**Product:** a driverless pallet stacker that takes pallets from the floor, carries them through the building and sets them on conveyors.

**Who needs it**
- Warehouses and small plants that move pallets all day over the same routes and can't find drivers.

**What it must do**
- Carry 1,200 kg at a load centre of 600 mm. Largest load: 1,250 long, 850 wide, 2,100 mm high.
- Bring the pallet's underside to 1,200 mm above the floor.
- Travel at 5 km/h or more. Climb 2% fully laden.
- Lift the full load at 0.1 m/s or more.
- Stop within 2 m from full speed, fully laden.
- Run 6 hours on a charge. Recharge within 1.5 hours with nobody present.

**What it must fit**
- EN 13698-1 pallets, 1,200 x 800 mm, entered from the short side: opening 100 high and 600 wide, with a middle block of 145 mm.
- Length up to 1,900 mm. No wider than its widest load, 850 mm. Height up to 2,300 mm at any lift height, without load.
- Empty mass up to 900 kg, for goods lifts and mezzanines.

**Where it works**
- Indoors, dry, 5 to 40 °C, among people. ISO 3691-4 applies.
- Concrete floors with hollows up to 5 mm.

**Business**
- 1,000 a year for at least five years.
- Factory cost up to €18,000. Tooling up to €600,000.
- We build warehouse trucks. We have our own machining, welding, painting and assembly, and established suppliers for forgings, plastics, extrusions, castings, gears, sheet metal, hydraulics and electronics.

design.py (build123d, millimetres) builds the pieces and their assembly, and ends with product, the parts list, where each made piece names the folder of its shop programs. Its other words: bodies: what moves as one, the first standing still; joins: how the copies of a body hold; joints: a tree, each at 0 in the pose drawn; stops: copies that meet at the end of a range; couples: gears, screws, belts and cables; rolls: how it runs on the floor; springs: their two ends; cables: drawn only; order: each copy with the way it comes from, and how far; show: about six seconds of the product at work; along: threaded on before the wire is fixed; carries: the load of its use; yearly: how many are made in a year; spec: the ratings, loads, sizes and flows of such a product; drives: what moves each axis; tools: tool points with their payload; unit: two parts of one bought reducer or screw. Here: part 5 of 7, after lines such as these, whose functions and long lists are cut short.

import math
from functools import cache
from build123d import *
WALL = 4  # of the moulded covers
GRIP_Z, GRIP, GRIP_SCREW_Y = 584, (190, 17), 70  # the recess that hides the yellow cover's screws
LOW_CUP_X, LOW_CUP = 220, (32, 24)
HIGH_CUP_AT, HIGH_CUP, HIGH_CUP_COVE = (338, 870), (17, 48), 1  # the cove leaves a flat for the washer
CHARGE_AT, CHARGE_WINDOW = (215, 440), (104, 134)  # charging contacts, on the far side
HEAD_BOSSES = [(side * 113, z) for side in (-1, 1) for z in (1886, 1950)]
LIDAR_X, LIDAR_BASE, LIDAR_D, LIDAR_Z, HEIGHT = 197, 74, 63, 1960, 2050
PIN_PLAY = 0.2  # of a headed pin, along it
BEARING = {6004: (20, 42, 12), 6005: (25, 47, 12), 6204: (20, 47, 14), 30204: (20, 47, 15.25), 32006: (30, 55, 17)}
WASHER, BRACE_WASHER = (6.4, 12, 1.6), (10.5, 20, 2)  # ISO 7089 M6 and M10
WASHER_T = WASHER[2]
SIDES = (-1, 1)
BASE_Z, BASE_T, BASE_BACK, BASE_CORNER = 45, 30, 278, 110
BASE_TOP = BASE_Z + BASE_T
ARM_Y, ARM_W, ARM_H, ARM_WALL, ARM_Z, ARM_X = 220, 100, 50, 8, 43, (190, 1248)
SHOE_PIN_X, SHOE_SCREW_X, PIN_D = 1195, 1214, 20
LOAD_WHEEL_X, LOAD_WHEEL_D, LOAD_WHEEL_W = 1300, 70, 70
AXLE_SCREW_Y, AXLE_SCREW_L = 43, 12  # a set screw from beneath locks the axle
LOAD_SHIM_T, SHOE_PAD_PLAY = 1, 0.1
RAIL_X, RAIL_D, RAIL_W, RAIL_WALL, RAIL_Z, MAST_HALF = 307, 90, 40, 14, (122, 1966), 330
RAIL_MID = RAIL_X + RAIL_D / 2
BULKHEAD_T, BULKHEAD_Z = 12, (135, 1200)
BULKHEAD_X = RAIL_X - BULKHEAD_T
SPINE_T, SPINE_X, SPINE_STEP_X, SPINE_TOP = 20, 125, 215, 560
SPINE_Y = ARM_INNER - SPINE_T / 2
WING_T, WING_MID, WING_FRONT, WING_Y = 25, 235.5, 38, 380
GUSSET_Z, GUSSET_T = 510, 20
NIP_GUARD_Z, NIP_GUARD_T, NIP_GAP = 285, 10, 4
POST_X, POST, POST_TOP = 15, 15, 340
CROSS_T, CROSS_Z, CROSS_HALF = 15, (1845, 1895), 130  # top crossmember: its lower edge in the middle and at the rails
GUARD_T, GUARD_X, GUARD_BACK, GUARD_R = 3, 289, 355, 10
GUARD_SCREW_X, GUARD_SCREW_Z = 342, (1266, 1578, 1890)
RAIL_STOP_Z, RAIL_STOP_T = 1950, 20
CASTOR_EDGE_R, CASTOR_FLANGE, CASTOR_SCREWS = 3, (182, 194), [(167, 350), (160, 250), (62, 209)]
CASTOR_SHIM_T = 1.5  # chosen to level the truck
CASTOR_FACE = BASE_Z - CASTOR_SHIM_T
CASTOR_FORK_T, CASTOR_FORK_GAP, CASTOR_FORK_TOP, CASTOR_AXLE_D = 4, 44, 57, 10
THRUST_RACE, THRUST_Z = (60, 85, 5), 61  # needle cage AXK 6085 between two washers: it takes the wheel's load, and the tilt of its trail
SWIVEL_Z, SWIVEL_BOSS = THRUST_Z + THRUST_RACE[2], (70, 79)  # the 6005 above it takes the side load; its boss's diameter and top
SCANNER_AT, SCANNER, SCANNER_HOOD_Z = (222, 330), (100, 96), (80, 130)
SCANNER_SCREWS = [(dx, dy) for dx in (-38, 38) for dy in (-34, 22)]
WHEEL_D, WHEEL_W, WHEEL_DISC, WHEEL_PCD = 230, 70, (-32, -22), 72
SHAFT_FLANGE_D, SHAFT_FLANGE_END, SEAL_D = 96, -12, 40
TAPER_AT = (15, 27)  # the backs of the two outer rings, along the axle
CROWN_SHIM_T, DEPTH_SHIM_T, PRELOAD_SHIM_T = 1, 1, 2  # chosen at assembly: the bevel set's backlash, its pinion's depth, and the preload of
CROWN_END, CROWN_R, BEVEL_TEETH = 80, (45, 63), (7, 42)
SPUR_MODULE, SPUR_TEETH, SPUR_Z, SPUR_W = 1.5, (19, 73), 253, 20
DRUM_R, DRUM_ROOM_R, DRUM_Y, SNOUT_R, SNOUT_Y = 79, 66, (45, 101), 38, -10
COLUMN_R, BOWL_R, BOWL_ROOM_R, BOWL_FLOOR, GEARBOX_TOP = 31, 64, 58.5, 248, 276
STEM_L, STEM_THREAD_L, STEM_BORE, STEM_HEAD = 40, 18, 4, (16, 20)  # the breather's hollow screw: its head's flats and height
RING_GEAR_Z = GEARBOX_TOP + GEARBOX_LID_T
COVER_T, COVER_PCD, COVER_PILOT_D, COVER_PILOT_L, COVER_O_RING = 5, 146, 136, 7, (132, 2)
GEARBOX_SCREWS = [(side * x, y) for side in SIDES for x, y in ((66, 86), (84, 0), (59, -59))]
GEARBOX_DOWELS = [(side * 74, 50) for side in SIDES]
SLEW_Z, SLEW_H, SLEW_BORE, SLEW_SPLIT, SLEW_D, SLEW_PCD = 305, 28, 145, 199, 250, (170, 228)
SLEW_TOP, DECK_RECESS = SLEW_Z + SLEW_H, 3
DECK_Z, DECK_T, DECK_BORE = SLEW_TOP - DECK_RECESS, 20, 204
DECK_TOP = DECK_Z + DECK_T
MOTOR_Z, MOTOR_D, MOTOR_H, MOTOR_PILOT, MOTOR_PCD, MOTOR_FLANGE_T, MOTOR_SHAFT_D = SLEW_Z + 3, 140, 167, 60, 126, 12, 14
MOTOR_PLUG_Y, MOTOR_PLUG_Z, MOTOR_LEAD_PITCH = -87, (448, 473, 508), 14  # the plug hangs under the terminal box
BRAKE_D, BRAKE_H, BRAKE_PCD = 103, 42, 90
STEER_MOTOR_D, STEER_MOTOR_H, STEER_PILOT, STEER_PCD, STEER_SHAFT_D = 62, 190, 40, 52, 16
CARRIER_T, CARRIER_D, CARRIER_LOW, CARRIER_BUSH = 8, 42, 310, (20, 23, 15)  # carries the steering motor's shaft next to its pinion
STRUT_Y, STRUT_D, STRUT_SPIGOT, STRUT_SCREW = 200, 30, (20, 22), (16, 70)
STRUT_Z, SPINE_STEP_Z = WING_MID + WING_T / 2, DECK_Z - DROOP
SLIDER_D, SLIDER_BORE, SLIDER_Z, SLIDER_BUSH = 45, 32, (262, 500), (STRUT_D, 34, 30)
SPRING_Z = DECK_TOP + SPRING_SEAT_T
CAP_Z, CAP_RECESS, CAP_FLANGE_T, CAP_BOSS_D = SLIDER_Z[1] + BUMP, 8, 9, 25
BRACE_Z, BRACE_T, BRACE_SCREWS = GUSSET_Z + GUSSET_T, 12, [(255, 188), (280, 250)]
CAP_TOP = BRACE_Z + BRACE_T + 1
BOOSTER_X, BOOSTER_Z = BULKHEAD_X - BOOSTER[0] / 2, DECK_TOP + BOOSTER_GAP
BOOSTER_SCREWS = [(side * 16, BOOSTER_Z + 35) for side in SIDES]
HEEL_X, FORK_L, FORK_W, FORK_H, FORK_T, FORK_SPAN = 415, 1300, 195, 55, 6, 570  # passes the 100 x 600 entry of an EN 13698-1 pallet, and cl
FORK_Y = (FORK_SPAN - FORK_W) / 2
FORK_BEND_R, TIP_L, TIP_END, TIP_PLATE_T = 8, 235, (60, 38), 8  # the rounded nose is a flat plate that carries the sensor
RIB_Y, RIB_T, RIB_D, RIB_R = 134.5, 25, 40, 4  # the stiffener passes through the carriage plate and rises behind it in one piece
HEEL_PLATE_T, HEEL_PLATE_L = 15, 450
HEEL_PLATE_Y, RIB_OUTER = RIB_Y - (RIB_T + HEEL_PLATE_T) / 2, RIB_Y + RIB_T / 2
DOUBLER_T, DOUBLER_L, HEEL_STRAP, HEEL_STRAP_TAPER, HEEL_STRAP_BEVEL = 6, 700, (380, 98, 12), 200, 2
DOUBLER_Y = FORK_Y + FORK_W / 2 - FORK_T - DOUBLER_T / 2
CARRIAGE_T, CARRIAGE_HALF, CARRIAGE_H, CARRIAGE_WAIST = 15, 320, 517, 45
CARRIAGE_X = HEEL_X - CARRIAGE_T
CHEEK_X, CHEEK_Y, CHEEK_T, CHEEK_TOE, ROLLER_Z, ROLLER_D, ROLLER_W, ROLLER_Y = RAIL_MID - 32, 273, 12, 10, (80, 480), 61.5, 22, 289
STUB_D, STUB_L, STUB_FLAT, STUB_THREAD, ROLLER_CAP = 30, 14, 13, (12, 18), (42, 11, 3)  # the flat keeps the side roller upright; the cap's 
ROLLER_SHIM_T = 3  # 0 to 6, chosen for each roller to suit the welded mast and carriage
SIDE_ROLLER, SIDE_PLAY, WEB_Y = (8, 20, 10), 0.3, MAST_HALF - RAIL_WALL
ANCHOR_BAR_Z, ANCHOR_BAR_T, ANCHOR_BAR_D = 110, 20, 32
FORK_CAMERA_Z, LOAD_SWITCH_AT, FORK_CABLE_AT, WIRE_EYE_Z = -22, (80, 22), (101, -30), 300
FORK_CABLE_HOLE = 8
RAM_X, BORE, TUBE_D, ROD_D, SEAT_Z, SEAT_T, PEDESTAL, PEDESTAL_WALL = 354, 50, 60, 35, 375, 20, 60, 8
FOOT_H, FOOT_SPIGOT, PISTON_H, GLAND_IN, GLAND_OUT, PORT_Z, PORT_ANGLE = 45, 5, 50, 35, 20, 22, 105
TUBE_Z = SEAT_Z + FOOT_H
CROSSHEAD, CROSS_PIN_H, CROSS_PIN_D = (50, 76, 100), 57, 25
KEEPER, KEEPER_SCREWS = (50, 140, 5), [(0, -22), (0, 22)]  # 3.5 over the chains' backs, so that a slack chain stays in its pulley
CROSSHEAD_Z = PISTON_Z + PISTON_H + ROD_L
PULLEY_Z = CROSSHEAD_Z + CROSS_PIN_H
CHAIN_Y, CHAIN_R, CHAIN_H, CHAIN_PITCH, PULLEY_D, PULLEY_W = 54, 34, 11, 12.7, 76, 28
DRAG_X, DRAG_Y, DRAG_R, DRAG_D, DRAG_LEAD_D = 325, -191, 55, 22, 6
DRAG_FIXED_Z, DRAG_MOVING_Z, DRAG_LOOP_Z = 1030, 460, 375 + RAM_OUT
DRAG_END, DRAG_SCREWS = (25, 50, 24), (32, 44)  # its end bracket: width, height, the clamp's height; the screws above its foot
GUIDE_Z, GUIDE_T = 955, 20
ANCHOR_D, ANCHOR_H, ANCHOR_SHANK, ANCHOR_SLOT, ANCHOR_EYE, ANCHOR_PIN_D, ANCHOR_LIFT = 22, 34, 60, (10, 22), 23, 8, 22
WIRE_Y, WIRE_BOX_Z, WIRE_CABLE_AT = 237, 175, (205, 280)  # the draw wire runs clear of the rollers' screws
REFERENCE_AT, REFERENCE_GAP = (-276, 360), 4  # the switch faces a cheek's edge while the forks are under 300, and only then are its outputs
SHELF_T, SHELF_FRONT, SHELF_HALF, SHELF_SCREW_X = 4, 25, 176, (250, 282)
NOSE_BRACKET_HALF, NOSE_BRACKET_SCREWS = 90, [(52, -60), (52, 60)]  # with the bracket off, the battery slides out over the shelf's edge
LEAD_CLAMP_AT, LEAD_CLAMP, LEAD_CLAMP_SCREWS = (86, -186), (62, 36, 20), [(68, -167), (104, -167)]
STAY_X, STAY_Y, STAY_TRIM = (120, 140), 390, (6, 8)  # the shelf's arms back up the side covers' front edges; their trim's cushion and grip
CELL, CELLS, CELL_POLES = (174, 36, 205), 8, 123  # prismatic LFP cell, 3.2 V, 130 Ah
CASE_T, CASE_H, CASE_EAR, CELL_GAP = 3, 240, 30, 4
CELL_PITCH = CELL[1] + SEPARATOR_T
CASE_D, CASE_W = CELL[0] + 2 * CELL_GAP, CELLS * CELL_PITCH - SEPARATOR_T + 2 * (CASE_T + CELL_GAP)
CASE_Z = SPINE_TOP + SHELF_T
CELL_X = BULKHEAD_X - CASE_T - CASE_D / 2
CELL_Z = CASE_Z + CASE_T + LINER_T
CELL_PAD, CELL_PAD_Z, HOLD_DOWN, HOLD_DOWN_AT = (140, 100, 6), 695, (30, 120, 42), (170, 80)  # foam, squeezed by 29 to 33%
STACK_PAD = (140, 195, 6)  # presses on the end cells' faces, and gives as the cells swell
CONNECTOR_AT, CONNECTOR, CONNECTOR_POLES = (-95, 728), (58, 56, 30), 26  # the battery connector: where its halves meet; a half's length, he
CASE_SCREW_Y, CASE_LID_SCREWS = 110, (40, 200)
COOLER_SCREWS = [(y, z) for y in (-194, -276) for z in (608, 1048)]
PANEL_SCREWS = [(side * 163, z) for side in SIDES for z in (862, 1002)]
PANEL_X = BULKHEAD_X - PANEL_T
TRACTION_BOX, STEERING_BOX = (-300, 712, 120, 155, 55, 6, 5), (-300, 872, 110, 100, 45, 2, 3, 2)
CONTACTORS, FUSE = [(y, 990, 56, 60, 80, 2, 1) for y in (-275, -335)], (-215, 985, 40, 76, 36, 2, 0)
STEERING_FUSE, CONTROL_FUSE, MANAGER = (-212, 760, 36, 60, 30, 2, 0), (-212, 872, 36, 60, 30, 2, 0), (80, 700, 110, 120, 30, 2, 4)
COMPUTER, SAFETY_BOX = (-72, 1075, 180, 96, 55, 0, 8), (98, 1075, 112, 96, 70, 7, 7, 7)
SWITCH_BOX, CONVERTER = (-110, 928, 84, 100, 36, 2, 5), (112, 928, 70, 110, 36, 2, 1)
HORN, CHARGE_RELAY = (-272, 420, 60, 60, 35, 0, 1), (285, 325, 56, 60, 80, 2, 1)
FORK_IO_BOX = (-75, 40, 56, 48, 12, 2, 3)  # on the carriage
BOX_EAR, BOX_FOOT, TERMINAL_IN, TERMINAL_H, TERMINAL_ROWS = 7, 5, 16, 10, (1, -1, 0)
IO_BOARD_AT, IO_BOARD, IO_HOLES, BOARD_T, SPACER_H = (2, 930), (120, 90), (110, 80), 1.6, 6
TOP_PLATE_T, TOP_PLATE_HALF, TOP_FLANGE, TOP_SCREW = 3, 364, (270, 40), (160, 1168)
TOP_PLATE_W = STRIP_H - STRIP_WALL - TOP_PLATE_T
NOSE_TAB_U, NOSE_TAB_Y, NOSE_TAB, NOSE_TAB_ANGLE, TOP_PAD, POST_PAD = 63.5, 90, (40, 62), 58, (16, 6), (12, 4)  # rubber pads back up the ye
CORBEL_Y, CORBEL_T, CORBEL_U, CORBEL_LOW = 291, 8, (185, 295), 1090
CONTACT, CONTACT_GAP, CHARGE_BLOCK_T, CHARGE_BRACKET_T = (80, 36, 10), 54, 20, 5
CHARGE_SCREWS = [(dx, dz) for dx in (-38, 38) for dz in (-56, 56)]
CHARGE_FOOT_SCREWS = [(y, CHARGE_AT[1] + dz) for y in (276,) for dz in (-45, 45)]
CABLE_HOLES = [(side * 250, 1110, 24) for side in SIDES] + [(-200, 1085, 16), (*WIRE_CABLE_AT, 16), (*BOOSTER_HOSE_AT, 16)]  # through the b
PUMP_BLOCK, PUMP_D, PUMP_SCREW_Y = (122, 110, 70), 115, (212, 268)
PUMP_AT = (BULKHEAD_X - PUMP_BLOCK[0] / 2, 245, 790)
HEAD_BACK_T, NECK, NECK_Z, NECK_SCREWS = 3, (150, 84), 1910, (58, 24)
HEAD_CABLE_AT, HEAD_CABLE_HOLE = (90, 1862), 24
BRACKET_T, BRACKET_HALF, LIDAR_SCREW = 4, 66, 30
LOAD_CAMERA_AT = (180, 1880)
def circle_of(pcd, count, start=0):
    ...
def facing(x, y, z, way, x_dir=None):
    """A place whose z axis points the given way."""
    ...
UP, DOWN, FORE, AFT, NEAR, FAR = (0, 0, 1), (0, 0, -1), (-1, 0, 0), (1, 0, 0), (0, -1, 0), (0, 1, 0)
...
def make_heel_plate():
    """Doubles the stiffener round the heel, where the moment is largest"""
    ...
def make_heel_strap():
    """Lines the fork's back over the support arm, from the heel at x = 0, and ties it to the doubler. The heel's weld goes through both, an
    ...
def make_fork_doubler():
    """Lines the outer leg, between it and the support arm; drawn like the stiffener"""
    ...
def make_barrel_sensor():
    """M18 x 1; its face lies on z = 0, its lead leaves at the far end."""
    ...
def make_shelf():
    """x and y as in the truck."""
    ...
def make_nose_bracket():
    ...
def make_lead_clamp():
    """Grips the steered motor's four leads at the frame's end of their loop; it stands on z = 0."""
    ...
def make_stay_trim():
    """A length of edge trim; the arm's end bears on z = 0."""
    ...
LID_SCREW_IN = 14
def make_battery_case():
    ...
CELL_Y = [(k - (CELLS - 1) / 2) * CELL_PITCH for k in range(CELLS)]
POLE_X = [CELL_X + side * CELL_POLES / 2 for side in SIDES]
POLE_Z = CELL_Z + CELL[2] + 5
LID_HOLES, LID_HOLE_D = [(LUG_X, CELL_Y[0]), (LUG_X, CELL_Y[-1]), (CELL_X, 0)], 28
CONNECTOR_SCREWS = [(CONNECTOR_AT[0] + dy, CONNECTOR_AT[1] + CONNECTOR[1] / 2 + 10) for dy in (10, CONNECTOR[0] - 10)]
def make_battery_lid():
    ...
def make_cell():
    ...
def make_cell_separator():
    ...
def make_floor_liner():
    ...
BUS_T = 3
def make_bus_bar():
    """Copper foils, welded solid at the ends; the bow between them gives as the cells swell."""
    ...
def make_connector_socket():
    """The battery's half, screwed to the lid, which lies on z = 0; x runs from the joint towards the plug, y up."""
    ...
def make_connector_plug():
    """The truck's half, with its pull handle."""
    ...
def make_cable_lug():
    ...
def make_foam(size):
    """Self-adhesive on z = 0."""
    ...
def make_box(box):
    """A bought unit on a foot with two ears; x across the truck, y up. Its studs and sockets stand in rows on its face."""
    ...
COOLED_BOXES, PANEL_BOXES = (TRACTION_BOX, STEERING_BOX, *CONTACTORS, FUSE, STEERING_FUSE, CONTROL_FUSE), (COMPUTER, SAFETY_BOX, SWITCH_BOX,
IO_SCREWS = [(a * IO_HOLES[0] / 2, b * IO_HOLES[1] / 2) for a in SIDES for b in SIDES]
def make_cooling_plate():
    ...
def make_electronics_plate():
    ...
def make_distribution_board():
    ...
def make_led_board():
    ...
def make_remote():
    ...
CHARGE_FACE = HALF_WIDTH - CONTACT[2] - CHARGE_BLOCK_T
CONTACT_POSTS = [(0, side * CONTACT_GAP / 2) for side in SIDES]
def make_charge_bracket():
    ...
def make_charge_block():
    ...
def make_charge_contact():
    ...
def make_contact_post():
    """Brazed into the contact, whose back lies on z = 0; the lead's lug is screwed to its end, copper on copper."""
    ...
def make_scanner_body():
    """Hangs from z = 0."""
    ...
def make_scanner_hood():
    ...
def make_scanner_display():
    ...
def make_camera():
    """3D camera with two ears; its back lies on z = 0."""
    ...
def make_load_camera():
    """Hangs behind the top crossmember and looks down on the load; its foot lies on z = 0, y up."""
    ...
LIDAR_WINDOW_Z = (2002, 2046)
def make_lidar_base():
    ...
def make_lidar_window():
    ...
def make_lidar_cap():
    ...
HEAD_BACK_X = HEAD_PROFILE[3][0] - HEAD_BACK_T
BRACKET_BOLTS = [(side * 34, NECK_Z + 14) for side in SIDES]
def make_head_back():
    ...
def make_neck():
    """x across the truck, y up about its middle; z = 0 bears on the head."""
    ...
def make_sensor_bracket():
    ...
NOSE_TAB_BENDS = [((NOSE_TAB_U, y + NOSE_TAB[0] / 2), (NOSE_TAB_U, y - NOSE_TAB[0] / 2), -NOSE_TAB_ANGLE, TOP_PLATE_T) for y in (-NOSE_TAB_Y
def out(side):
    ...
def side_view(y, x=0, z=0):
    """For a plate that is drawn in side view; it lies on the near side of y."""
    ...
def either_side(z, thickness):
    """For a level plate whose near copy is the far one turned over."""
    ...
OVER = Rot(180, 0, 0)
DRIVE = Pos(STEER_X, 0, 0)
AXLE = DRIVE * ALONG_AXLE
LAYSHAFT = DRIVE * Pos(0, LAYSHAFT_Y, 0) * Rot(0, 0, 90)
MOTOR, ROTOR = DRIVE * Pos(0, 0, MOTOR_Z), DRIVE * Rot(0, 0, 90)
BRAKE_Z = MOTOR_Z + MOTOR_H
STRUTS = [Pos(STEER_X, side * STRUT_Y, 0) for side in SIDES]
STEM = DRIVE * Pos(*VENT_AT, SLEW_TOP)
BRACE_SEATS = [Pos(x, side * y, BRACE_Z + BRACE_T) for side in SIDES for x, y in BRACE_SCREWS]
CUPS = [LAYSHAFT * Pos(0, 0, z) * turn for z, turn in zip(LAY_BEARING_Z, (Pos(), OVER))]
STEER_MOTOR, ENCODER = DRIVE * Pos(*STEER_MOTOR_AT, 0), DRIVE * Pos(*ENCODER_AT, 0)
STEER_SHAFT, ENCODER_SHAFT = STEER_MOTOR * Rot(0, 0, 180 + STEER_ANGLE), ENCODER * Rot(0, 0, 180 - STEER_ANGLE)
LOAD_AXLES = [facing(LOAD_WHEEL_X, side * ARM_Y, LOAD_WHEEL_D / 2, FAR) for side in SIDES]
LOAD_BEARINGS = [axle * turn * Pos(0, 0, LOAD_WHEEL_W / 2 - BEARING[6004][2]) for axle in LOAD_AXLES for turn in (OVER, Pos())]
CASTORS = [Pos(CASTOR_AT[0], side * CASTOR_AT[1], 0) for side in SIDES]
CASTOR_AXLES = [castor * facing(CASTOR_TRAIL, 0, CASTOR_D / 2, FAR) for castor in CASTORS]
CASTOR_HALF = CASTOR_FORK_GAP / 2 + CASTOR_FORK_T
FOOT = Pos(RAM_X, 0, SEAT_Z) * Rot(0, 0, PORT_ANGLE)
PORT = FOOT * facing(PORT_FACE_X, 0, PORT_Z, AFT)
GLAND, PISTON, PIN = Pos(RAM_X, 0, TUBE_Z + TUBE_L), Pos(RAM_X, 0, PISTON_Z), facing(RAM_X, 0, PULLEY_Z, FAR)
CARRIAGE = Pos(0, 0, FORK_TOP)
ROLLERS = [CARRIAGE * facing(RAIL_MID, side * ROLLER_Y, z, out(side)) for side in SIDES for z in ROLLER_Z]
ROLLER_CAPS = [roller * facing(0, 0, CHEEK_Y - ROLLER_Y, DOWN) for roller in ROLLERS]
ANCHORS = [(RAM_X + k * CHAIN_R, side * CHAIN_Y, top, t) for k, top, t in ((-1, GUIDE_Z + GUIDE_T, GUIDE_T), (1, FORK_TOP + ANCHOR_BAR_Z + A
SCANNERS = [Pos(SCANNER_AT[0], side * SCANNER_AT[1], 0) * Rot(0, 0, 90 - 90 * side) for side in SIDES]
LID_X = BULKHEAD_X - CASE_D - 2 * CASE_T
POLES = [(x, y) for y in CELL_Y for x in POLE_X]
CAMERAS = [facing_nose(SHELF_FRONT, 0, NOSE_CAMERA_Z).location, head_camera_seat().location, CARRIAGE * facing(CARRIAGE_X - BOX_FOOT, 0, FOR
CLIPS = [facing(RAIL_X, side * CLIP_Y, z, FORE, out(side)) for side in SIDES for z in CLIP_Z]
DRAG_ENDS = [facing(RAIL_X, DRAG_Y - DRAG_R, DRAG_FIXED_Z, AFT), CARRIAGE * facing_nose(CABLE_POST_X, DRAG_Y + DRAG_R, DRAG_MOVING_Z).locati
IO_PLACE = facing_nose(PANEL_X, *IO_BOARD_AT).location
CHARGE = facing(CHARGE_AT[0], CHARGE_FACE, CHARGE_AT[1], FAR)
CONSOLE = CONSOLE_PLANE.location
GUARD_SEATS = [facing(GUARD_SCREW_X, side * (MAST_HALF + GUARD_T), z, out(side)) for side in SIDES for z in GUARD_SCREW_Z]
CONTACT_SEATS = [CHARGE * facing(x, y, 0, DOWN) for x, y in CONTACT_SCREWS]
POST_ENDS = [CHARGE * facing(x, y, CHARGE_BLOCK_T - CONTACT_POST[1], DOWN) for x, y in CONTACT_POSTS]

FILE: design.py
LOW_SEATS = [facing(LOW_CUP_X, side * (WING_Y + WALL), WING_MID, out(side)) for side in SIDES]
HIGH_SEATS = [facing(HIGH_CUP_AT[0], side * (MAST_HALF + WALL), HIGH_CUP_AT[1], out(side)) for side in SIDES]
NOSE_SEATS = [facing(SHELF_FRONT - WALL, side * GRIP_SCREW_Y, GRIP_Z, FORE) for side in SIDES]
ON_WASHER = Pos(0, 0, WASHER_T)
LID_SEATS = [facing(LID_X + 2 * CASE_T + LID_SCREW_IN, side * (CASE_W / 2 + CASE_T), CASE_Z + z, out(side)) for side in SIDES for z in CASE_LID_SCREWS]
MANAGER_SEATS = [facing(LID_X, y, z, FORE) for y, z in (*box_screws(MANAGER), *CONNECTOR_SCREWS)]
BRACKET_SEATS = [Pos(x, y, CASE_Z) for x, y in NOSE_BRACKET_SCREWS]
CAMERA_SEATS = [place * Pos(x, y) for place in CAMERAS[:2] for x, y in CAMERA_SCREWS]
# The foam round the cells: on the case's ends; on its back, then on the lid's front
STACK_PADS = [facing(CELL_X + 9, side * (CASE_W / 2 - CASE_T), CELL_Z + CELL[2] / 2, out(-side)) for side in SIDES]
CELL_PADS = [facing(x, side * CELLS * CELL[1] / 4, CELL_PAD_Z, way) for x, way in ((BULKHEAD_X - CASE_T, FORE), (LID_X + CASE_T, AFT)) for side in SIDES]
ANCHOR_PINS = [facing(x, y - ANCHOR_D / 2, top + ANCHOR_LIFT + ANCHOR_EYE, FAR) for x, y, top, _ in ANCHORS]
TABS = [CONSOLE * Pos(0, 0, TOP_PLATE_W) * bend_planes(TOP_PLATE_T, *bend)[2].location for bend in NOSE_TAB_BENDS]
REMOTE_AT = (-65, 630)
WIRE_SPACER = CHEEK_Y - WIRE_Y - 1


def behind(seat, thickness):
    """Where a nut sits, on the other face of the sheet."""
    return seat * facing(0, 0, -thickness, DOWN)


def on_bulkhead(box, x=PANEL_X):
    return facing_nose(x, *box[:2]).location


if __name__ == "__main__":
    cap, button = make_cap_screw, make_button_screw
    spine, wing, gusset, arm, shoe, shoe_pin = make_spine(), make_wing(), make_gusset(), make_arm(), make_wheel_shoe(), make_shoe_pin()
    cheek, anchor_bar, fork, tip, anchor, chain_end = make_cheek(), make_anchor_bar(), make_fork(), make_fork_tip(), make_chain_anchor(), make_chain_end()
    cell, bus_bar, camera, clip, led_board = make_cell(), make_bus_bar(), make_camera(), make_cable_clip(), make_led_board()
    washer, separator = sleeve(*WASHER), make_cell_separator()
    assembly = Compound(children=[
        Pos(0, 0, BASE_Z) * make_base_plate(),  # Base plate-1
        *[side_view(side * SPINE_Y + SPINE_T / 2) * spine for side in SIDES],  # Spine
        facing(BULKHEAD_X, 0, 0, AFT) * make_bulkhead(),  # Bulkhead-1
        *[place * wing for place in either_side(WING_MID - WING_T / 2, WING_T)],  # Wing
        *[place * gusset for place in either_side(GUSSET_Z, GUSSET_T)],  # Gusset
        *[place * make_nip_guard() for place in either_side(NIP_GUARD_Z, NIP_GUARD_T)],  # Nip guard
        *[side_view(side * CORBEL_Y + CORBEL_T / 2) * make_corbel() for side in SIDES],  # Corbel
        Pos(POST_X, 0, BASE_TOP) * make_nose_post(),  # Nose post-1
        *[Pos(0, side * ARM_Y, ARM_Z) * arm for side in SIDES],  # Support arm
        *[Pos(0, side * ARM_Y, ARM_Z) * make_arm_socket() for side in SIDES],  # Arm socket
        Pos(RAIL_MID, -MAST_HALF, 0) * make_near_rail(),  # Near rail-1
        Pos(RAIL_MID, MAST_HALF, 0) * make_far_rail(),  # Far rail-1
        facing(RAIL_X - CROSS_T, 0, 0, AFT) * make_crossmember(),  # Crossmember-1
        Pos(RAM_X, 0, BASE_TOP) * make_pedestal(),  # Pedestal-1
        Pos(RAM_X, 0, SEAT_Z - SEAT_T) * make_cylinder_seat(),  # Cylinder seat-1
        Pos(RAM_X, 0, GUIDE_Z) * make_cylinder_guide(),  # Cylinder guide-1
        *[side_view(side * (WEB_Y - RAIL_STOP_T / 2) + RAIL_STOP_T / 2) * make_rail_stop() for side in SIDES],  # Rail stop
        *[facing(GUARD_SCREW_X, side * MAST_HALF, RAIL_STOP_Z, out(side)) * button(8, 30) for side in SIDES],  # Rail stop screw
        facing(GUARD_X, 0, 0, AFT, UP) * make_mast_guard(),  # Mast guard-1
        *[seat * washer for seat in GUARD_SEATS],  # Guard washer
        *[seat * ON_WASHER * button(6, 12) for seat in GUARD_SEATS],  # Guard screw
        *[place * clip for place in CLIPS],  # Cable clip
        *[place * Pos(0, 0, 1.6) * button(5, 8) for place in CLIPS],  # Clip screw
        *[facing(BULKHEAD_X, y, z, AFT) * make_grommet(hole, BULKHEAD_T) for y, z, hole in CABLE_HOLES[:2]],  # Large grommet
        *[facing(BULKHEAD_X, y, z, AFT) * make_grommet(hole, BULKHEAD_T) for y, z, hole in CABLE_HOLES[2:]],  # Small grommet

        *[Pos(0, side * ARM_Y, 0) * shoe for side in SIDES],  # Wheel shoe
        *[facing(SHOE_PIN_X, side * ARM_Y, ARM_Z, out(side)) * shoe_pin for side in SIDES],  # Shoe pin
        *[Pos(SHOE_SCREW_X, side * ARM_Y, ARM_Z + ARM_H / 2) * make_countersunk_screw(8, 25) for side in SIDES],  # Shoe screw
        *[axle * make_load_axle() for axle in LOAD_AXLES],  # Load axle
        *[facing(LOAD_WHEEL_X, side * ARM_Y + AXLE_SCREW_Y, (LOAD_WHEEL_D - PIN_D) / 2 - AXLE_SCREW_L, DOWN) * make_set_screw(6, AXLE_SCREW_L) for side in SIDES],  # Axle screw
        *[axle * make_load_wheel() for axle in LOAD_AXLES],  # Load wheel
        *[place * make_bearing_outer(6004) for place in LOAD_BEARINGS],  # Load bearing outer
        *[place * make_bearing_inner(6004) for place in LOAD_BEARINGS],  # Load bearing inner
        *[place * Pos(0, 0, BEARING[6004][2]) * sleeve(20.1, 26, LOAD_SHIM_T) for place in LOAD_BEARINGS],  # Load wheel shim
        *[axle * Pos(0, 0, BEARING[6004][2] - LOAD_WHEEL_W / 2) * make_wheel_spacer() for axle in LOAD_AXLES],  # Wheel spacer
        Pos() * make_near_castor_housing(),  # Near castor housing-1
        Pos() * make_far_castor_housing(),  # Far castor housing-1
        *[place * make_castor_shim() for place in either_side(CASTOR_FACE, CASTOR_SHIM_T)],  # Castor shim
        *[Pos(x, side * y, BASE_TOP) * button(8, 45) for side in SIDES for x, y in CASTOR_SCREWS],  # Castor screw
        *[castor * Pos(0, 0, THRUST_Z) * make_thrust_cage() for castor in CASTORS],  # Thrust cage
        *[castor * Pos(0, 0, SWIVEL_Z - 1) * make_thrust_washer() for castor in CASTORS],  # Thrust race

        *[castor * Pos(0, 0, SWIVEL_Z) * make_bearing_outer(6005) for castor in CASTORS],  # Swivel bearing outer
        *[castor * Pos(0, 0, SWIVEL_Z) * make_bearing_inner(6005) for castor in CASTORS],  # Swivel bearing inner
        *[castor * Pos(0, 0, SWIVEL_Z + BEARING[6005][2]) * make_circlip(25) for castor in CASTORS],  # Kingpin circlip
        *[castor * Pos(0, 0, CASTOR_FORK_TOP) * make_kingpin() for castor in CASTORS],  # Kingpin
        *[castor * Pos(0, 0, CASTOR_FORK_TOP - CASTOR_FORK_T) * make_castor_fork() for castor in CASTORS],  # Castor fork
        *[axle * Pos(0, 0, -CASTOR_HALF) * make_castor_axle() for axle in CASTOR_AXLES],  # Castor axle
        *[axle * Pos(0, 0, CASTOR_HALF + PIN_PLAY) * make_circlip(CASTOR_AXLE_D) for axle in CASTOR_AXLES],  # Castor circlip
        *[axle * make_castor_wheel() for axle in CASTOR_AXLES],  # Castor wheel
        *[axle * make_castor_sleeve() for axle in CASTOR_AXLES],  # Castor sleeve

        DRIVE * make_gear_housing(),  # Gear housing-1
        AXLE * Pos(0, 0, DRUM_Y[1]) * make_gearbox_cover(),  # Gearbox cover-1
        *[AXLE * Pos(x, y, DRUM_Y[1] + COVER_T) * button(5, 16) for x, y in COVER_SCREWS],  # Gearbox cover screw
        AXLE * Pos(0, 0, DRUM_Y[1] + sum(COVER_GROOVE) / 2) * make_o_ring(*COVER_O_RING),  # Gearbox O-ring-1
        AXLE * Pos(*DRAIN_AT, DRUM_Y[1] + COVER_T) * make_screw_plug(),  # Oil plug-1
        DRIVE * LEVEL_PORT * make_taper_plug(),  # Level plug-1
        STEM * make_breather_stem(),  # Breather stem-1
        STEM * Pos(0, 0, STEM_HEAD[1]) * make_breather(),  # Breather-1
        *[AXLE * Pos(0, 0, z) * turn * make_taper_outer() for z, turn in zip(TAPER_AT, (OVER, Pos()))],  # Wheel bearing outer
        *[AXLE * Pos(0, 0, z) * turn * make_taper_inner() for z, turn in zip(TAPER_AT, (OVER, Pos()))],  # Wheel bearing inner
        AXLE * Pos(0, 0, TAPER_AT[0]) * make_bearing_spacer(),  # Bearing spacer-1
        AXLE * Pos(0, 0, SNOUT_Y) * make_lip_seal(SEAL_D, SEAL_SEAT[0], 7),  # Shaft seal-1
        AXLE * make_wheel_shaft(),  # Wheel shaft-1
        AXLE * make_drive_wheel_rim(),  # Drive wheel-1
        AXLE * make_drive_tyre(),  # Drive tyre-1
        *[AXLE * facing(x, y, WHEEL_DISC[0], DOWN) * cap(8, 20) for x, y in circle_of(WHEEL_PCD, 5)],  # Wheel screw
        AXLE * Pos(0, 0, WHEEL_KEY_AT) * key_seat(30) * make_key(30),  # Crown wheel key-1
        AXLE * Pos(0, 0, TAPER_AT[1] + BEARING[32006][2]) * sleeve(30.1, 42, CROWN_SHIM_T),  # Crown wheel shim-1
        AXLE * make_crown_wheel(),  # Crown wheel-1
        *[place * make_end_washer() for place in (AXLE * Pos(0, 0, CROWN_END), *(strut * facing(0, 0, STRUT_Z - WING_T, DOWN) for strut in STRUTS))],  # End washer
        AXLE * Pos(0, 0, CROWN_END + 5) * button(10, 20),  # End screw-1
        LAYSHAFT * make_bevel_pinion(),  # Bevel pinion-1
        LAYSHAFT * Pos(0, 0, LAY_SHOULDER_Z) * sleeve(20.1, 26, DEPTH_SHIM_T),  # Pinion depth shim-1
        CUPS[0] * make_pinion_cup(),  # Lower pinion bearing outer-1
        CUPS[0] * make_pinion_cone(),  # Lower pinion bearing inner-1
        LAYSHAFT * Pos(0, 0, CONE_SPAN[0]) * make_gear_spacer(),  # Gear spacer-1
        LAYSHAFT * Pos(0, 0, LAY_KEY_AT) * key_seat(20) * make_key(20),  # Spur gear key-1
        LAYSHAFT * Pos(0, 0, SPUR_Z) * make_spur_gear(),  # Spur gear-1
        LAYSHAFT * Pos(0, 0, SPUR_Z + SPUR_HUB[1]) * sleeve(20.1, 26, PRELOAD_SHIM_T),  # Spur gear shim-1
        CUPS[1] * make_pinion_cup(),  # Upper pinion bearing outer-1
        CUPS[1] * make_pinion_cone(),  # Upper pinion bearing inner-1
        LAYSHAFT * Pos(0, 0, LAY_NUT_Z) * make_lock_nut(),  # Pinion nut-1
        *[DRIVE * Pos(x, y, GEARBOX_TOP - 12) * make_dowel(8, 30) for x, y in GEARBOX_DOWELS],  # Gearbox dowel
        DRIVE * Pos(0, 0, GEARBOX_TOP) * make_gearbox_lid(),  # Gearbox lid-1
        DRIVE * Pos(0, 0, RING_GEAR_Z) * make_ring_gear(),  # Ring gear-1
        *[DRIVE * Pos(x, y, SLEW_Z - SINK_H) * cap(8, 35) for x, y in GEARBOX_SCREWS],  # Gearbox screw
        *[MOTOR * Pos(x, y, MOTOR_FLANGE_T) * cap(6, 25) for x, y in MOTOR_SCREWS],  # Motor screw
        MOTOR * make_motor_housing(),  # Motor housing-1
        DRIVE * Pos(0, MOTOR_PLUG_Y, MOTOR_PLUG_Z[1]) * make_motor_plug(),  # Motor plug-1
        MOTOR * make_motor_stator(),  # Motor stator-1
        *[MOTOR * Pos(0, 0, z) * make_motor_bearing() for z in MOTOR_BEARING_Z],  # Motor bearing
        ROTOR * Pos(0, 0, MOTOR_Z) * make_motor_rotor(),  # Motor rotor-1
        ROTOR * Pos(0, 0, PINION_Z) * make_motor_pinion(),  # Motor pinion-1
        *[ROTOR * Pos(0, 0, z) * key_seat(MOTOR_SHAFT_D) * make_key(MOTOR_SHAFT_D) for z in (PINION_Z + PINION_W / 2, MOTOR_Z + BRAKE_KEY_AT)],  # Motor key
        ROTOR * Pos(0, 0, PINION_Z - 1) * make_circlip(MOTOR_SHAFT_D),  # Motor circlip-1
        DRIVE * Pos(0, 0, BRAKE_Z) * make_brake_magnet(),  # Brake-1
        ROTOR * Pos(0, 0, BRAKE_Z) * make_brake_disc(),  # Brake disc-1
        *[DRIVE * Pos(x, y, BRAKE_Z + BRAKE_H) * cap(5, 50) for x, y in BRAKE_SCREWS],  # Brake screw
        DRIVE * Pos(0, 0, BRAKE_Z + BRAKE_H) * make_speed_encoder(),  # Speed encoder-1
        DRIVE * Pos(0, 0, BRAKE_Z + BRAKE_H) * make_speed_encoder_hub(),  # Speed encoder hub-1
        DRIVE * Pos(0, 0, BRAKE_Z + BRAKE_H) * HUB_SET * Pos(0, 0, MOTOR_SHAFT_D / 2 + 4) * make_set_screw(4, 4),  # Hub screw-1
        *[DRIVE * Pos(x, y, BRAKE_Z + BRAKE_H + 3) * cap(4, 10) for x, y in SPEED_ENCODER_SCREWS],  # Speed encoder screw
        DRIVE * Pos(0, 0, SLEW_Z) * make_slewing_inner(),  # Slewing ring inner-1
        DRIVE * Pos(0, 0, SLEW_Z) * make_slewing_outer(),  # Slewing ring outer-1
        *[DRIVE * Pos(x, y, SLEW_TOP) * cap(8, 40) for x, y in RING_SCREWS],  # Inner ring screw
        *[DRIVE * Pos(x, y, DECK_TOP) * cap(8, 40) for x, y in SLEW_OUTER_SCREWS],  # Outer ring screw
        DRIVE * Pos(0, 0, DECK_Z) * make_deck(),  # Deck-1
        *[strut * Pos(0, 0, SLIDER_Z[0]) * make_guide_tube() for strut in STRUTS],  # Guide tube
        *[strut * Pos(0, 0, DECK_TOP) * make_spring_seat() for strut in STRUTS],  # Spring seat
        *[strut * Pos(0, 0, z) * make_plain_bush(*SLIDER_BUSH) for strut in STRUTS for z in (SLIDER_Z[0], SLIDER_Z[1] - SLIDER_BUSH[2])],  # Guide bush
        STRUTS[0] * Pos(0, 0, STRUT_Z) * make_strut(),  # Strut-1
        STRUTS[1] * Pos(0, 0, STRUT_Z) * make_floating_strut(),  # Floating strut-1
        *[strut * facing(0, 0, STRUT_Z - WING_T - 5, DOWN) * cap(10, 30) for strut in STRUTS],  # Strut screw
        *[strut * Pos(0, 0, SPRING_Z) * make_drive_spring() for strut in STRUTS],  # Drive spring
        *[strut * Pos(0, 0, CAP_Z) * make_spring_cap() for strut in STRUTS],  # Spring cap
        *[strut * Pos(0, 0, CAP_TOP) * cap(*STRUT_SCREW) for strut in STRUTS],  # Spring screw
        *[place * make_strut_brace() for place in either_side(BRACE_Z, BRACE_T)],  # Strut brace
        *[seat * sleeve(*BRACE_WASHER) for seat in BRACE_SEATS],  # Brace washer
        *[seat * Pos(0, 0, BRACE_WASHER[2]) * cap(10, 30) for seat in BRACE_SEATS],  # Brace screw
        Pos(BOOSTER_X, 0, BOOSTER_Z) * make_pressure_cylinder(),  # Pressure cylinder-1
        Pos(BOOSTER_X, 0, DECK_TOP) * make_pressure_plunger(),  # Pressure plunger-1
        *[facing(RAIL_X, y, z, AFT) * cap(8, 25) for y, z in BOOSTER_SCREWS],  # Pressure cylinder screw
        facing(POST_X - POST / 2, 0, POST_TOP - 9, AFT) * make_rubber_pad(*POST_PAD),  # Post pad-1
        STEER_MOTOR * Pos(0, 0, DECK_TOP) * make_pinion_carrier(),  # Pinion carrier-1
        STEER_MOTOR * Pos(0, 0, CARRIER_LOW) * make_plain_bush(*CARRIER_BUSH),  # Carrier bush-1
        STEER_MOTOR * Pos(0, 0, STEER_MOTOR_Z) * make_steering_motor(),  # Steering motor-1
        STEER_SHAFT * Pos(0, 0, STEER_MOTOR_Z) * make_steering_motor_shaft(),  # Steering motor shaft-1
        *[STEER_MOTOR * facing(x, y, DECK_Z, DOWN) * cap(5, 40) for x, y in STEER_MOTOR_SCREWS],  # Steering motor screw
        STEER_SHAFT * Pos(0, 0, STEER_PINION_Z) * make_steering_pinion(),  # Steering pinion-1
        STEER_SHAFT * Pos(0, 0, STEER_PINION_Z + PINION_W / 2) * key_seat(STEER_SHAFT_D) * make_key(STEER_SHAFT_D),  # Steering key-1
        STEER_SHAFT * Pos(0, 0, STEER_PINION_Z - 1) * make_circlip(STEER_SHAFT_D),  # Steering circlip-1
        ENCODER * Pos(0, 0, DECK_TOP) * make_steering_encoder(),  # Steering encoder-1
        ENCODER_SHAFT * Pos(0, 0, DECK_TOP) * make_steering_encoder_shaft(),  # Steering encoder shaft-1
        *[ENCODER * facing(x, y, DECK_Z, DOWN) * cap(4, 30) for x, y in ENCODER_SCREWS],  # Steering encoder screw
        ENCODER_SHAFT * Pos(0, 0, ENCODER_GEAR_Z) * make_encoder_pinion(),  # Encoder pinion-1
        ENCODER_SHAFT * facing(-ENCODER_HUB[0] / 2 + 1, 0, ENCODER_GEAR_Z + ENCODER_PIN_Z, AFT) * sleeve(1.8, ENCODER_PIN_D + 0.02, ENCODER_HUB[0] - 2, 0.3),  # Encoder pin-1

        FOOT * make_cylinder_foot(),  # Cylinder foot-1
        PORT * sleeve(*PORT_SEAL),  # Port seal-1
        PORT * Pos(0, 0, PORT_SEAL[2]) * make_burst_valve(),  # Burst valve-1
        Pos(RAM_X, 0, TUBE_Z) * make_cylinder_tube(),  # Cylinder tube-1
        GLAND * make_gland(),  # Gland-1
        GLAND * facing(0, 0, GLAND_OUT - ROD_SEAL[1], DOWN) * make_u_cup(ROD_D, *ROD_SEAL),  # Rod seal-1
        GLAND * Pos(0, 0, GLAND_OUT - ROD_SEAL[1]) * make_lip_seal(ROD_D, *ROD_SEAL),  # Wiper-1
        GLAND * Pos(0, 0, GLAND_O_RING_Z + 2) * make_o_ring(*GLAND_O_RING),  # Gland O-ring-1
        PISTON * make_piston(),  # Piston-1
        PISTON * facing(0, 0, PISTON_SEAL_Z + PISTON_SEAL[1] + 0.2, DOWN) * make_u_cup(PISTON_SEAL[0], BORE, PISTON_SEAL[1], 0.09),  # Piston seal-1
        PISTON * Pos(0, 0, GUIDE_RING_Z + 0.1) * make_guide_ring(),  # Guide ring-1
        PISTON * Pos(0, 0, PISTON_H) * make_rod(),  # Piston rod-1
        Pos(RAM_X, 0, CROSSHEAD_Z) * make_crosshead(),  # Crosshead-1
        Pos(RAM_X, 0, CROSSHEAD_Z + CROSSHEAD[2]) * make_chain_keeper(),  # Chain keeper-1
        *[Pos(RAM_X + x, y, CROSSHEAD_Z + CROSSHEAD[2] + KEEPER[2]) * cap(6, 16) for x, y in KEEPER_SCREWS],  # Keeper screw
        facing(RAM_X + PIN_GROUND / 2 + PIN_SCREW[1], 0, PULLEY_Z, AFT) * make_set_screw(*PIN_SCREW),  # Pulley pin screw-1
        PIN * make_pulley_pin(),  # Pulley pin-1
        *[PIN * Pos(0, 0, side * CHAIN_Y) * make_chain_pulley() for side in SIDES],  # Chain pulley
        *[PIN * Pos(0, 0, side * CHAIN_Y + NEEDLE_Z) * sleeve(CROSS_PIN_D + 0.03, *NEEDLE, 0.5) for side in SIDES],  # Needle bearing
        *[PIN * Pos(0, 0, side * CHAIN_Y + k * (PULLEY_W / 2 + 1) - 0.9) * sleeve(CROSS_PIN_D + 0.1, 44, 1.8) for side in SIDES for k in SIDES],  # Thrust washer
        *[PIN * turn * Pos(0, 0, PIN_CLIP) * make_circlip(CROSS_PIN_D) for turn in (OVER, Pos())],  # Pulley circlip
        *[Pos(x, y, top + ANCHOR_LIFT) * anchor for x, y, top, _ in ANCHORS],  # Chain anchor
        *[Pos(x, y, top) * make_nut(12) for x, y, top, _ in ANCHORS],  # Upper anchor nut
        *[facing(x, y, top - t, DOWN) * make_nut(12) for x, y, top, t in ANCHORS],  # Lower anchor nut
        *[place * make_anchor_pin() for place in ANCHOR_PINS],  # Anchor pin
        *[place * Pos(0, 0, ANCHOR_D + PIN_PLAY) * make_circlip(ANCHOR_PIN_D) for place in ANCHOR_PINS],  # Anchor circlip
        *[Pos(x, y, top + ANCHOR_LIFT + ANCHOR_EYE) * chain_end for x, y, top, _ in ANCHORS],  # Chain end
        Pos(*PUMP_AT) * make_pump_block(),  # Pump block-1
        Pos(*PUMP_AT) * Pos(0, 0, PUMP_BLOCK[2]) * make_pump_motor(),  # Pump motor-1
        Pos(*PUMP_AT) * make_gear_pump(),  # Gear pump-1
        Pos(*PUMP_AT) * make_oil_tank(),  # Oil tank-1
        *[Pos(*PUMP_AT) * facing(x, y, z, way) * cap(6, 20) for z, way in ((-PUMP_FLANGE[1], DOWN), (PUMP_BLOCK[2] + PUMP_FLANGE[1], UP)) for x, y in PUMP_FLANGE_SCREWS],  # Flange screw
        *[Pos(*PUMP_AT) * facing(x, y, -GEAR_PUMP[2], DOWN) * cap(8, 80) for x, y in GEAR_PUMP_SCREWS],  # Gear pump screw
        *[facing(RAIL_X, y, PUMP_AT[2] + PUMP_BLOCK[2] / 2, AFT) * cap(10, 25) for y in PUMP_SCREW_Y],  # Pump screw
        facing(RAIL_X, WIRE_Y, WIRE_BOX_Z, AFT) * make_height_encoder(),  # Height encoder-1
        facing(CHEEK_X - REFERENCE_GAP, *REFERENCE_AT, AFT) * make_barrel_sensor(),  # Reference switch-1
        facing(BULKHEAD_X, *REFERENCE_AT, FORE) * make_nut(SENSOR_D),  # Reference switch nut-1
        *[facing(RAIL_X + BOX_FOOT, y, z, AFT) * button(5, 12) for y, z in WIRE_BOX_SCREWS],  # Mast sensor screw

        CARRIAGE * facing(CARRIAGE_X, 0, 0, AFT) * make_carriage_plate(),  # Carriage plate-1
        *[CARRIAGE * side_view(side * (CHEEK_Y + CHEEK_T / 2) + CHEEK_T / 2) * cheek for side in SIDES],  # Cheek
        CARRIAGE * facing_nose(CARRIAGE_X, DRAG_Y + DRAG_R, DRAG_MOVING_Z).location * make_cable_post(),  # Cable post-1
        *[CARRIAGE * place * make_heel_block() for place in (facing_nose(CARRIAGE_X, 0, 0).location, facing(CARRIAGE_X - RIB_D, 0, 0, AFT))],  # Heel block
        *[CARRIAGE * place * anchor_bar for place in either_side(ANCHOR_BAR_Z, ANCHOR_BAR_T)],  # Anchor bar
        *[roller * make_roller_stub() for roller in ROLLERS],  # Roller stub
        *[roller * Pos(0, 0, STUB_SHOULDER - ROLLER_SHIM_T) * sleeve(STUB_D + 0.1, 42, ROLLER_SHIM_T) for roller in ROLLERS],  # Roller shim
        *[place * make_roller_cap() for place in ROLLER_CAPS],  # Roller cap
        *[place * Pos(0, 0, ROLLER_CAP[1]) * cap(STUB_THREAD[0], 25) for place in ROLLER_CAPS],  # Roller screw
        *[roller * make_roller_outer() for roller in ROLLERS],  # Mast roller outer
        *[roller * SIDE_ROLLER_AT * make_side_roller() for roller in ROLLERS],  # Side roller
        *[CARRIAGE * Pos(HEEL_X, side * FORK_Y, -FORK_T) * fork for side in SIDES],  # Fork
        *[CARRIAGE * side_view(side * RIB_Y + RIB_T / 2, HEEL_X, -FORK_T) * make_fork_stiffener() for side in SIDES],  # Fork stiffener
        *[CARRIAGE * side_view(side * HEEL_PLATE_Y + HEEL_PLATE_T / 2, HEEL_X, -FORK_T) * make_heel_plate() for side in SIDES],  # Heel plate
        *[CARRIAGE * Pos(HEEL_X, side * (DOUBLER_Y - (DOUBLER_T + HEEL_STRAP[1]) / 2), -FORK_T - HEEL_STRAP[2]) * make_heel_strap() for side in SIDES],  # Heel strap
        *[CARRIAGE * side_view(side * DOUBLER_Y + DOUBLER_T / 2, HEEL_X, -FORK_T - FORK_BEND_R) * make_fork_doubler() for side in SIDES],  # Fork doubler
        *[CARRIAGE * Pos(HEEL_X + CHANNEL_L, side * FORK_Y, -FORK_T) * tip for side in SIDES],  # Fork tip
        *[CARRIAGE * facing(HEEL_X + FORK_L - TIP_PLATE_T, side * FORK_Y, 0, AFT) * make_tip_plate() for side in SIDES],  # Tip plate
        *[CARRIAGE * facing(HEEL_X + FORK_L, side * FORK_Y, TIP_SENSOR_Z, AFT) * make_barrel_sensor() for side in SIDES],  # Tip sensor
        CARRIAGE * facing(HEEL_X, *LOAD_SWITCH_AT, AFT) * make_barrel_sensor(),  # Load sensor-1
        *[CARRIAGE * facing(HEEL_X + FORK_L - TIP_PLATE_T, side * FORK_Y, TIP_SENSOR_Z, FORE) * make_nut(SENSOR_D) for side in SIDES],  # Tip sensor nut
        CARRIAGE * facing(CARRIAGE_X, *LOAD_SWITCH_AT, FORE) * make_nut(SENSOR_D),  # Load sensor nut-1
        *[CARRIAGE * facing(CARRIAGE_X, side * FORK_CABLE_AT[0], FORK_CABLE_AT[1], AFT) * make_grommet(FORK_CABLE_HOLE, CARRIAGE_T, 0.4) for side in SIDES],  # Cable bush
        CARRIAGE * facing(RAIL_MID, CHEEK_Y, WIRE_EYE_Z, NEAR) * sleeve(6.4, 12, WIRE_SPACER),  # Wire post-1

        CARRIAGE * facing(RAIL_MID, CHEEK_Y - WIRE_SPACER, WIRE_EYE_Z, NEAR) * cap(6, 45),  # Wire screw-1
        *[place * make_drag_end() for place in DRAG_ENDS],  # Energy chain end
        *[place * Pos(0, y, BOX_FOOT) * button(5, 12) for place in DRAG_ENDS for y in DRAG_SCREWS],  # Energy chain screw
        CARRIAGE * on_bulkhead(FORK_IO_BOX, CARRIAGE_X) * make_box(FORK_IO_BOX),  # Fork input module-1
        *[CARRIAGE * facing(CARRIAGE_X - BOX_FOOT, y, z, FORE) * button(5, 12) for y, z in box_screws(FORK_IO_BOX)],  # Input module screw

        Pos(0, 0, SPINE_TOP) * make_shelf(),  # Shelf-1
        *[Pos(x, side * SPINE_Y, CASE_Z) * cap(8, 20) for x in SHELF_SCREW_X for side in SIDES],  # Shelf screw
        *[facing(sum(STAY_X) / 2, side * STAY_Y, SPINE_TOP + SHELF_T / 2, out(side)) * make_stay_trim() for side in SIDES],  # Stay trim
        Pos(0, 0, SPINE_TOP - SHELF_T) * make_nose_bracket(),  # Nose bracket-1
        *[seat * make_countersunk_screw(5, 12) for seat in BRACKET_SEATS],  # Nose bracket screw
        *[behind(seat, 2 * SHELF_T) * make_clinch_nut(5) for seat in BRACKET_SEATS],  # Nose bracket nut
        Pos(*LEAD_CLAMP_AT, CASE_Z) * make_lead_clamp(),  # Lead clamp-1
        *[Pos(x, y, CASE_Z + LEAD_CLAMP[2]) * cap(5, 25) for x, y in LEAD_CLAMP_SCREWS],  # Lead clamp screw
        facing_nose(BULKHEAD_X, 0, CASE_Z).location * make_battery_case(),  # Battery case-1
        *[facing(BULKHEAD_X - CASE_T, side * CASE_SCREW_Y, CASE_Z + CASE_H + CASE_EAR / 2, FORE) * cap(8, 12) for side in SIDES],  # Battery screw
        Pos(CELL_X, 0, CASE_Z + CASE_T) * make_floor_liner(),  # Floor liner-1
        *[Pos(CELL_X, y, CELL_Z) * cell for y in CELL_Y],  # Cell
        *[side_view(y - CELL[1] / 2, CELL_X, CELL_Z + CELL[2] / 2) * separator for y in CELL_Y[1:]],  # Cell separator
        *[place * make_foam(STACK_PAD) for place in STACK_PADS],  # Stack pad
        *[place * make_foam(CELL_PAD) for place in CELL_PADS],  # Cell pad
        *[facing(HOLD_DOWN_AT[0], side * HOLD_DOWN_AT[1], CASE_Z + CASE_H, DOWN) * make_foam(HOLD_DOWN) for side in SIDES],  # Hold-down
        *[Pos(POLE_X[k % 2], CELL_Y[k] + CELL_PITCH / 2, POLE_Z) * bus_bar for k in range(CELLS - 1)],  # Bus bar
        *[place * make_cable_lug() for place in (*(Pos(POLE_X[1], y, POLE_Z) for y in (CELL_Y[0], CELL_Y[-1])), *POST_ENDS)],  # Cable lug
        *[Pos(x, y, POLE_Z + BUS_T) * cap(6, 12) for x, y in POLES],  # Pole screw
        on_bulkhead(MANAGER, LID_X) * make_box(MANAGER),  # Battery manager-1
        facing_nose(LID_X, *CONNECTOR_AT).location * make_connector_socket(),  # Battery socket-1
        facing_nose(LID_X, *CONNECTOR_AT).location * make_connector_plug(),  # Battery plug-1
        *[seat * Pos(0, 0, BOX_FOOT) * button(5, 10) for seat in MANAGER_SEATS],  # Manager screw
        *[behind(seat, CASE_T) * make_clinch_nut(5) for seat in MANAGER_SEATS],  # Manager nut
        facing(LID_X, 0, CASE_Z, AFT) * make_battery_lid(),  # Battery lid-1
        *[Pos(x, y, CASE_Z + CASE_H) * make_grommet(LID_HOLE_D, CASE_T) for x, y in LID_HOLES],  # Lid grommet
        *[seat * button(4, 8) for seat in LID_SEATS],  # Lid screw
        *[behind(seat, 2 * CASE_T) * make_clinch_nut(4) for seat in LID_SEATS],  # Lid nut
        facing(LID_X, *REMOTE_AT, FORE, UP) * make_remote(),  # Remote control-1
        facing(PANEL_X, 0, 0, AFT) * make_cooling_plate(),  # Cooling plate-1
        facing(PANEL_X, 0, 0, AFT) * make_electronics_plate(),  # Electronics plate-1
        *[facing(PANEL_X, y, z, FORE) * cap(6, 16) for y, z in (*COOLER_SCREWS, *PANEL_SCREWS)],  # Plate screw
        on_bulkhead(TRACTION_BOX) * make_box(TRACTION_BOX),  # Traction controller-1
        on_bulkhead(STEERING_BOX) * make_box(STEERING_BOX),  # Steering controller-1
        *[on_bulkhead(box) * make_box(box) for box in CONTACTORS],  # Main contactor
        on_bulkhead(FUSE) * make_box(FUSE),  # Main fuse-1
        on_bulkhead(STEERING_FUSE) * make_box(STEERING_FUSE),  # Steering fuse-1
        on_bulkhead(CONTROL_FUSE) * make_box(CONTROL_FUSE),  # Control fuse-1
        on_bulkhead(COMPUTER) * make_box(COMPUTER),  # Computer-1
        on_bulkhead(SAFETY_BOX) * make_box(SAFETY_BOX),  # Safety controller-1
        on_bulkhead(SWITCH_BOX) * make_box(SWITCH_BOX),  # Network unit-1
        on_bulkhead(CONVERTER) * make_box(CONVERTER),  # Converter-1
        *[facing(PANEL_X - BOX_FOOT, y, z, FORE) * cap(5, 12) for box in (*COOLED_BOXES, *PANEL_BOXES) for y, z in box_screws(box)],  # Unit screw
        on_bulkhead(HORN, BULKHEAD_X) * make_box(HORN),  # Horn-1
        on_bulkhead(CHARGE_RELAY, BULKHEAD_X) * make_box(CHARGE_RELAY),  # Charge contactor-1
        *[facing(BULKHEAD_X - BOX_FOOT, y, z, FORE) * cap(5, 12) for box in (HORN, CHARGE_RELAY) for y, z in box_screws(box)],  # Bulkhead screw
        IO_PLACE * Pos(0, 0, SPACER_H) * make_distribution_board(),  # Distribution board-1
        *[IO_PLACE * Pos(x, y) * sleeve(3.2, 6, SPACER_H) for x, y in IO_SCREWS],  # Board spacer
        *[IO_PLACE * Pos(x, y, SPACER_H + BOARD_T) * cap(3, 12) for x, y in IO_SCREWS],  # Board screw
        side_view(CHARGE_FACE, *CHARGE_AT) * make_charge_bracket(),  # Charge bracket-1
        *[facing(BULKHEAD_X - CHARGE_BRACKET_T, y, z, FORE) * cap(6, 12) for y, z in CHARGE_FOOT_SCREWS],  # Charge bracket screw
        CHARGE * make_charge_block(),  # Charge block-1
        *[CHARGE * Pos(x, y, CHARGE_BLOCK_T) * button(5, 25) for x, y in CHARGE_SCREWS],  # Charge block screw
        *[CHARGE * Pos(0, side * CONTACT_GAP / 2, CHARGE_BLOCK_T) * make_charge_contact() for side in SIDES],  # Charge contact
        *[CHARGE * Pos(x, y, CHARGE_BLOCK_T) * make_contact_post() for x, y in CONTACT_POSTS],  # Contact post
        *[end * Pos(0, 0, BUS_T) * cap(6, 16) for end in POST_ENDS],  # Lug screw
        *[seat * washer for seat in CONTACT_SEATS],  # Contact washer
        *[seat * ON_WASHER * cap(6, 30) for seat in CONTACT_SEATS],  # Contact screw

        *[place * Pos(0, 0, WING_MID - WING_T / 2) * make_scanner_body() for place in SCANNERS],  # Scanner
        *[place * Pos(0, 0, SCANNER_HOOD_Z[1]) * make_scanner_hood() for place in SCANNERS],  # Scanner hood
        *[place * facing(0, SCANNER[1] / 2, SCANNER_HOOD_Z[1] + 13, FAR) * make_scanner_display() for place in SCANNERS],  # Scanner display
        *[place * Pos(x, y, WING_MID + WING_T / 2) * cap(5, 35) for place in SCANNERS for x, y in SCANNER_SCREWS],  # Scanner screw
        *[place * camera for place in CAMERAS],  # Camera
        *[seat * Pos(0, 0, BOX_FOOT) * button(5, 12) for seat in CAMERA_SEATS],  # Camera screw
        *[behind(seat, t) * make_clinch_nut(5) for seat, t in zip(CAMERA_SEATS, (SHELF_T, SHELF_T, BRACKET_T, BRACKET_T))],  # Camera nut
        *[CAMERAS[2] * facing(x, y, 0, DOWN) * button(5, 16) for x, y in CAMERA_SCREWS],  # Fork camera screw
        facing(RAIL_X, *LOAD_CAMERA_AT, AFT) * make_load_camera(),  # Load camera-1
        *[facing(RAIL_X + BOX_FOOT, y, z, AFT) * button(5, 12) for y, z in LOAD_CAMERA_SCREWS],  # Load camera screw
        facing(HEAD_BACK_X + HEAD_BACK_T, 0, NECK_Z, AFT) * make_neck(),  # Neck-1
        *[facing(RAIL_X, y, z, AFT) * button(8, 30) for y, z in NECK_BOLTS],  # Neck screw
        facing(HEAD_BACK_X, 0, 0, AFT) * make_head_back(),  # Head back-1
        *[facing(HEAD_BACK_X, side * HEAD_CABLE_AT[0], HEAD_CABLE_AT[1], AFT) * make_grommet(HEAD_CABLE_HOLE, HEAD_BACK_T, 1.8) for side in SIDES],  # Head grommet
        Pos(0, 0, LIDAR_Z - BRACKET_T) * make_sensor_bracket(),  # Sensor bracket-1
        *[facing(RAIL_X - CROSS_T - 10, y, z, AFT) * cap(6, 20) for y, z in BRACKET_BOLTS],  # Bracket screw
        *[facing(HEAD_BACK_X - BRACKET_T, y, z, FORE) * make_clinch_nut(6) for y, z in BRACKET_BOLTS],  # Bracket nut
        Pos() * make_head_shell(),  # Head shell-1
        *[facing(HEAD_BACK_X + HEAD_BACK_T, y, z, AFT) * make_tapping_screw(16) for y, z in HEAD_BOSSES],  # Head screw
        Pos(LIDAR_X, 0, LIDAR_Z) * make_lidar_base(),  # Lidar-1
        Pos(LIDAR_X, 0, LIDAR_WINDOW_Z[0]) * make_lidar_window(),  # Lidar window-1
        Pos(LIDAR_X, 0, LIDAR_WINDOW_Z[1]) * make_lidar_cap(),  # Lidar cap-1
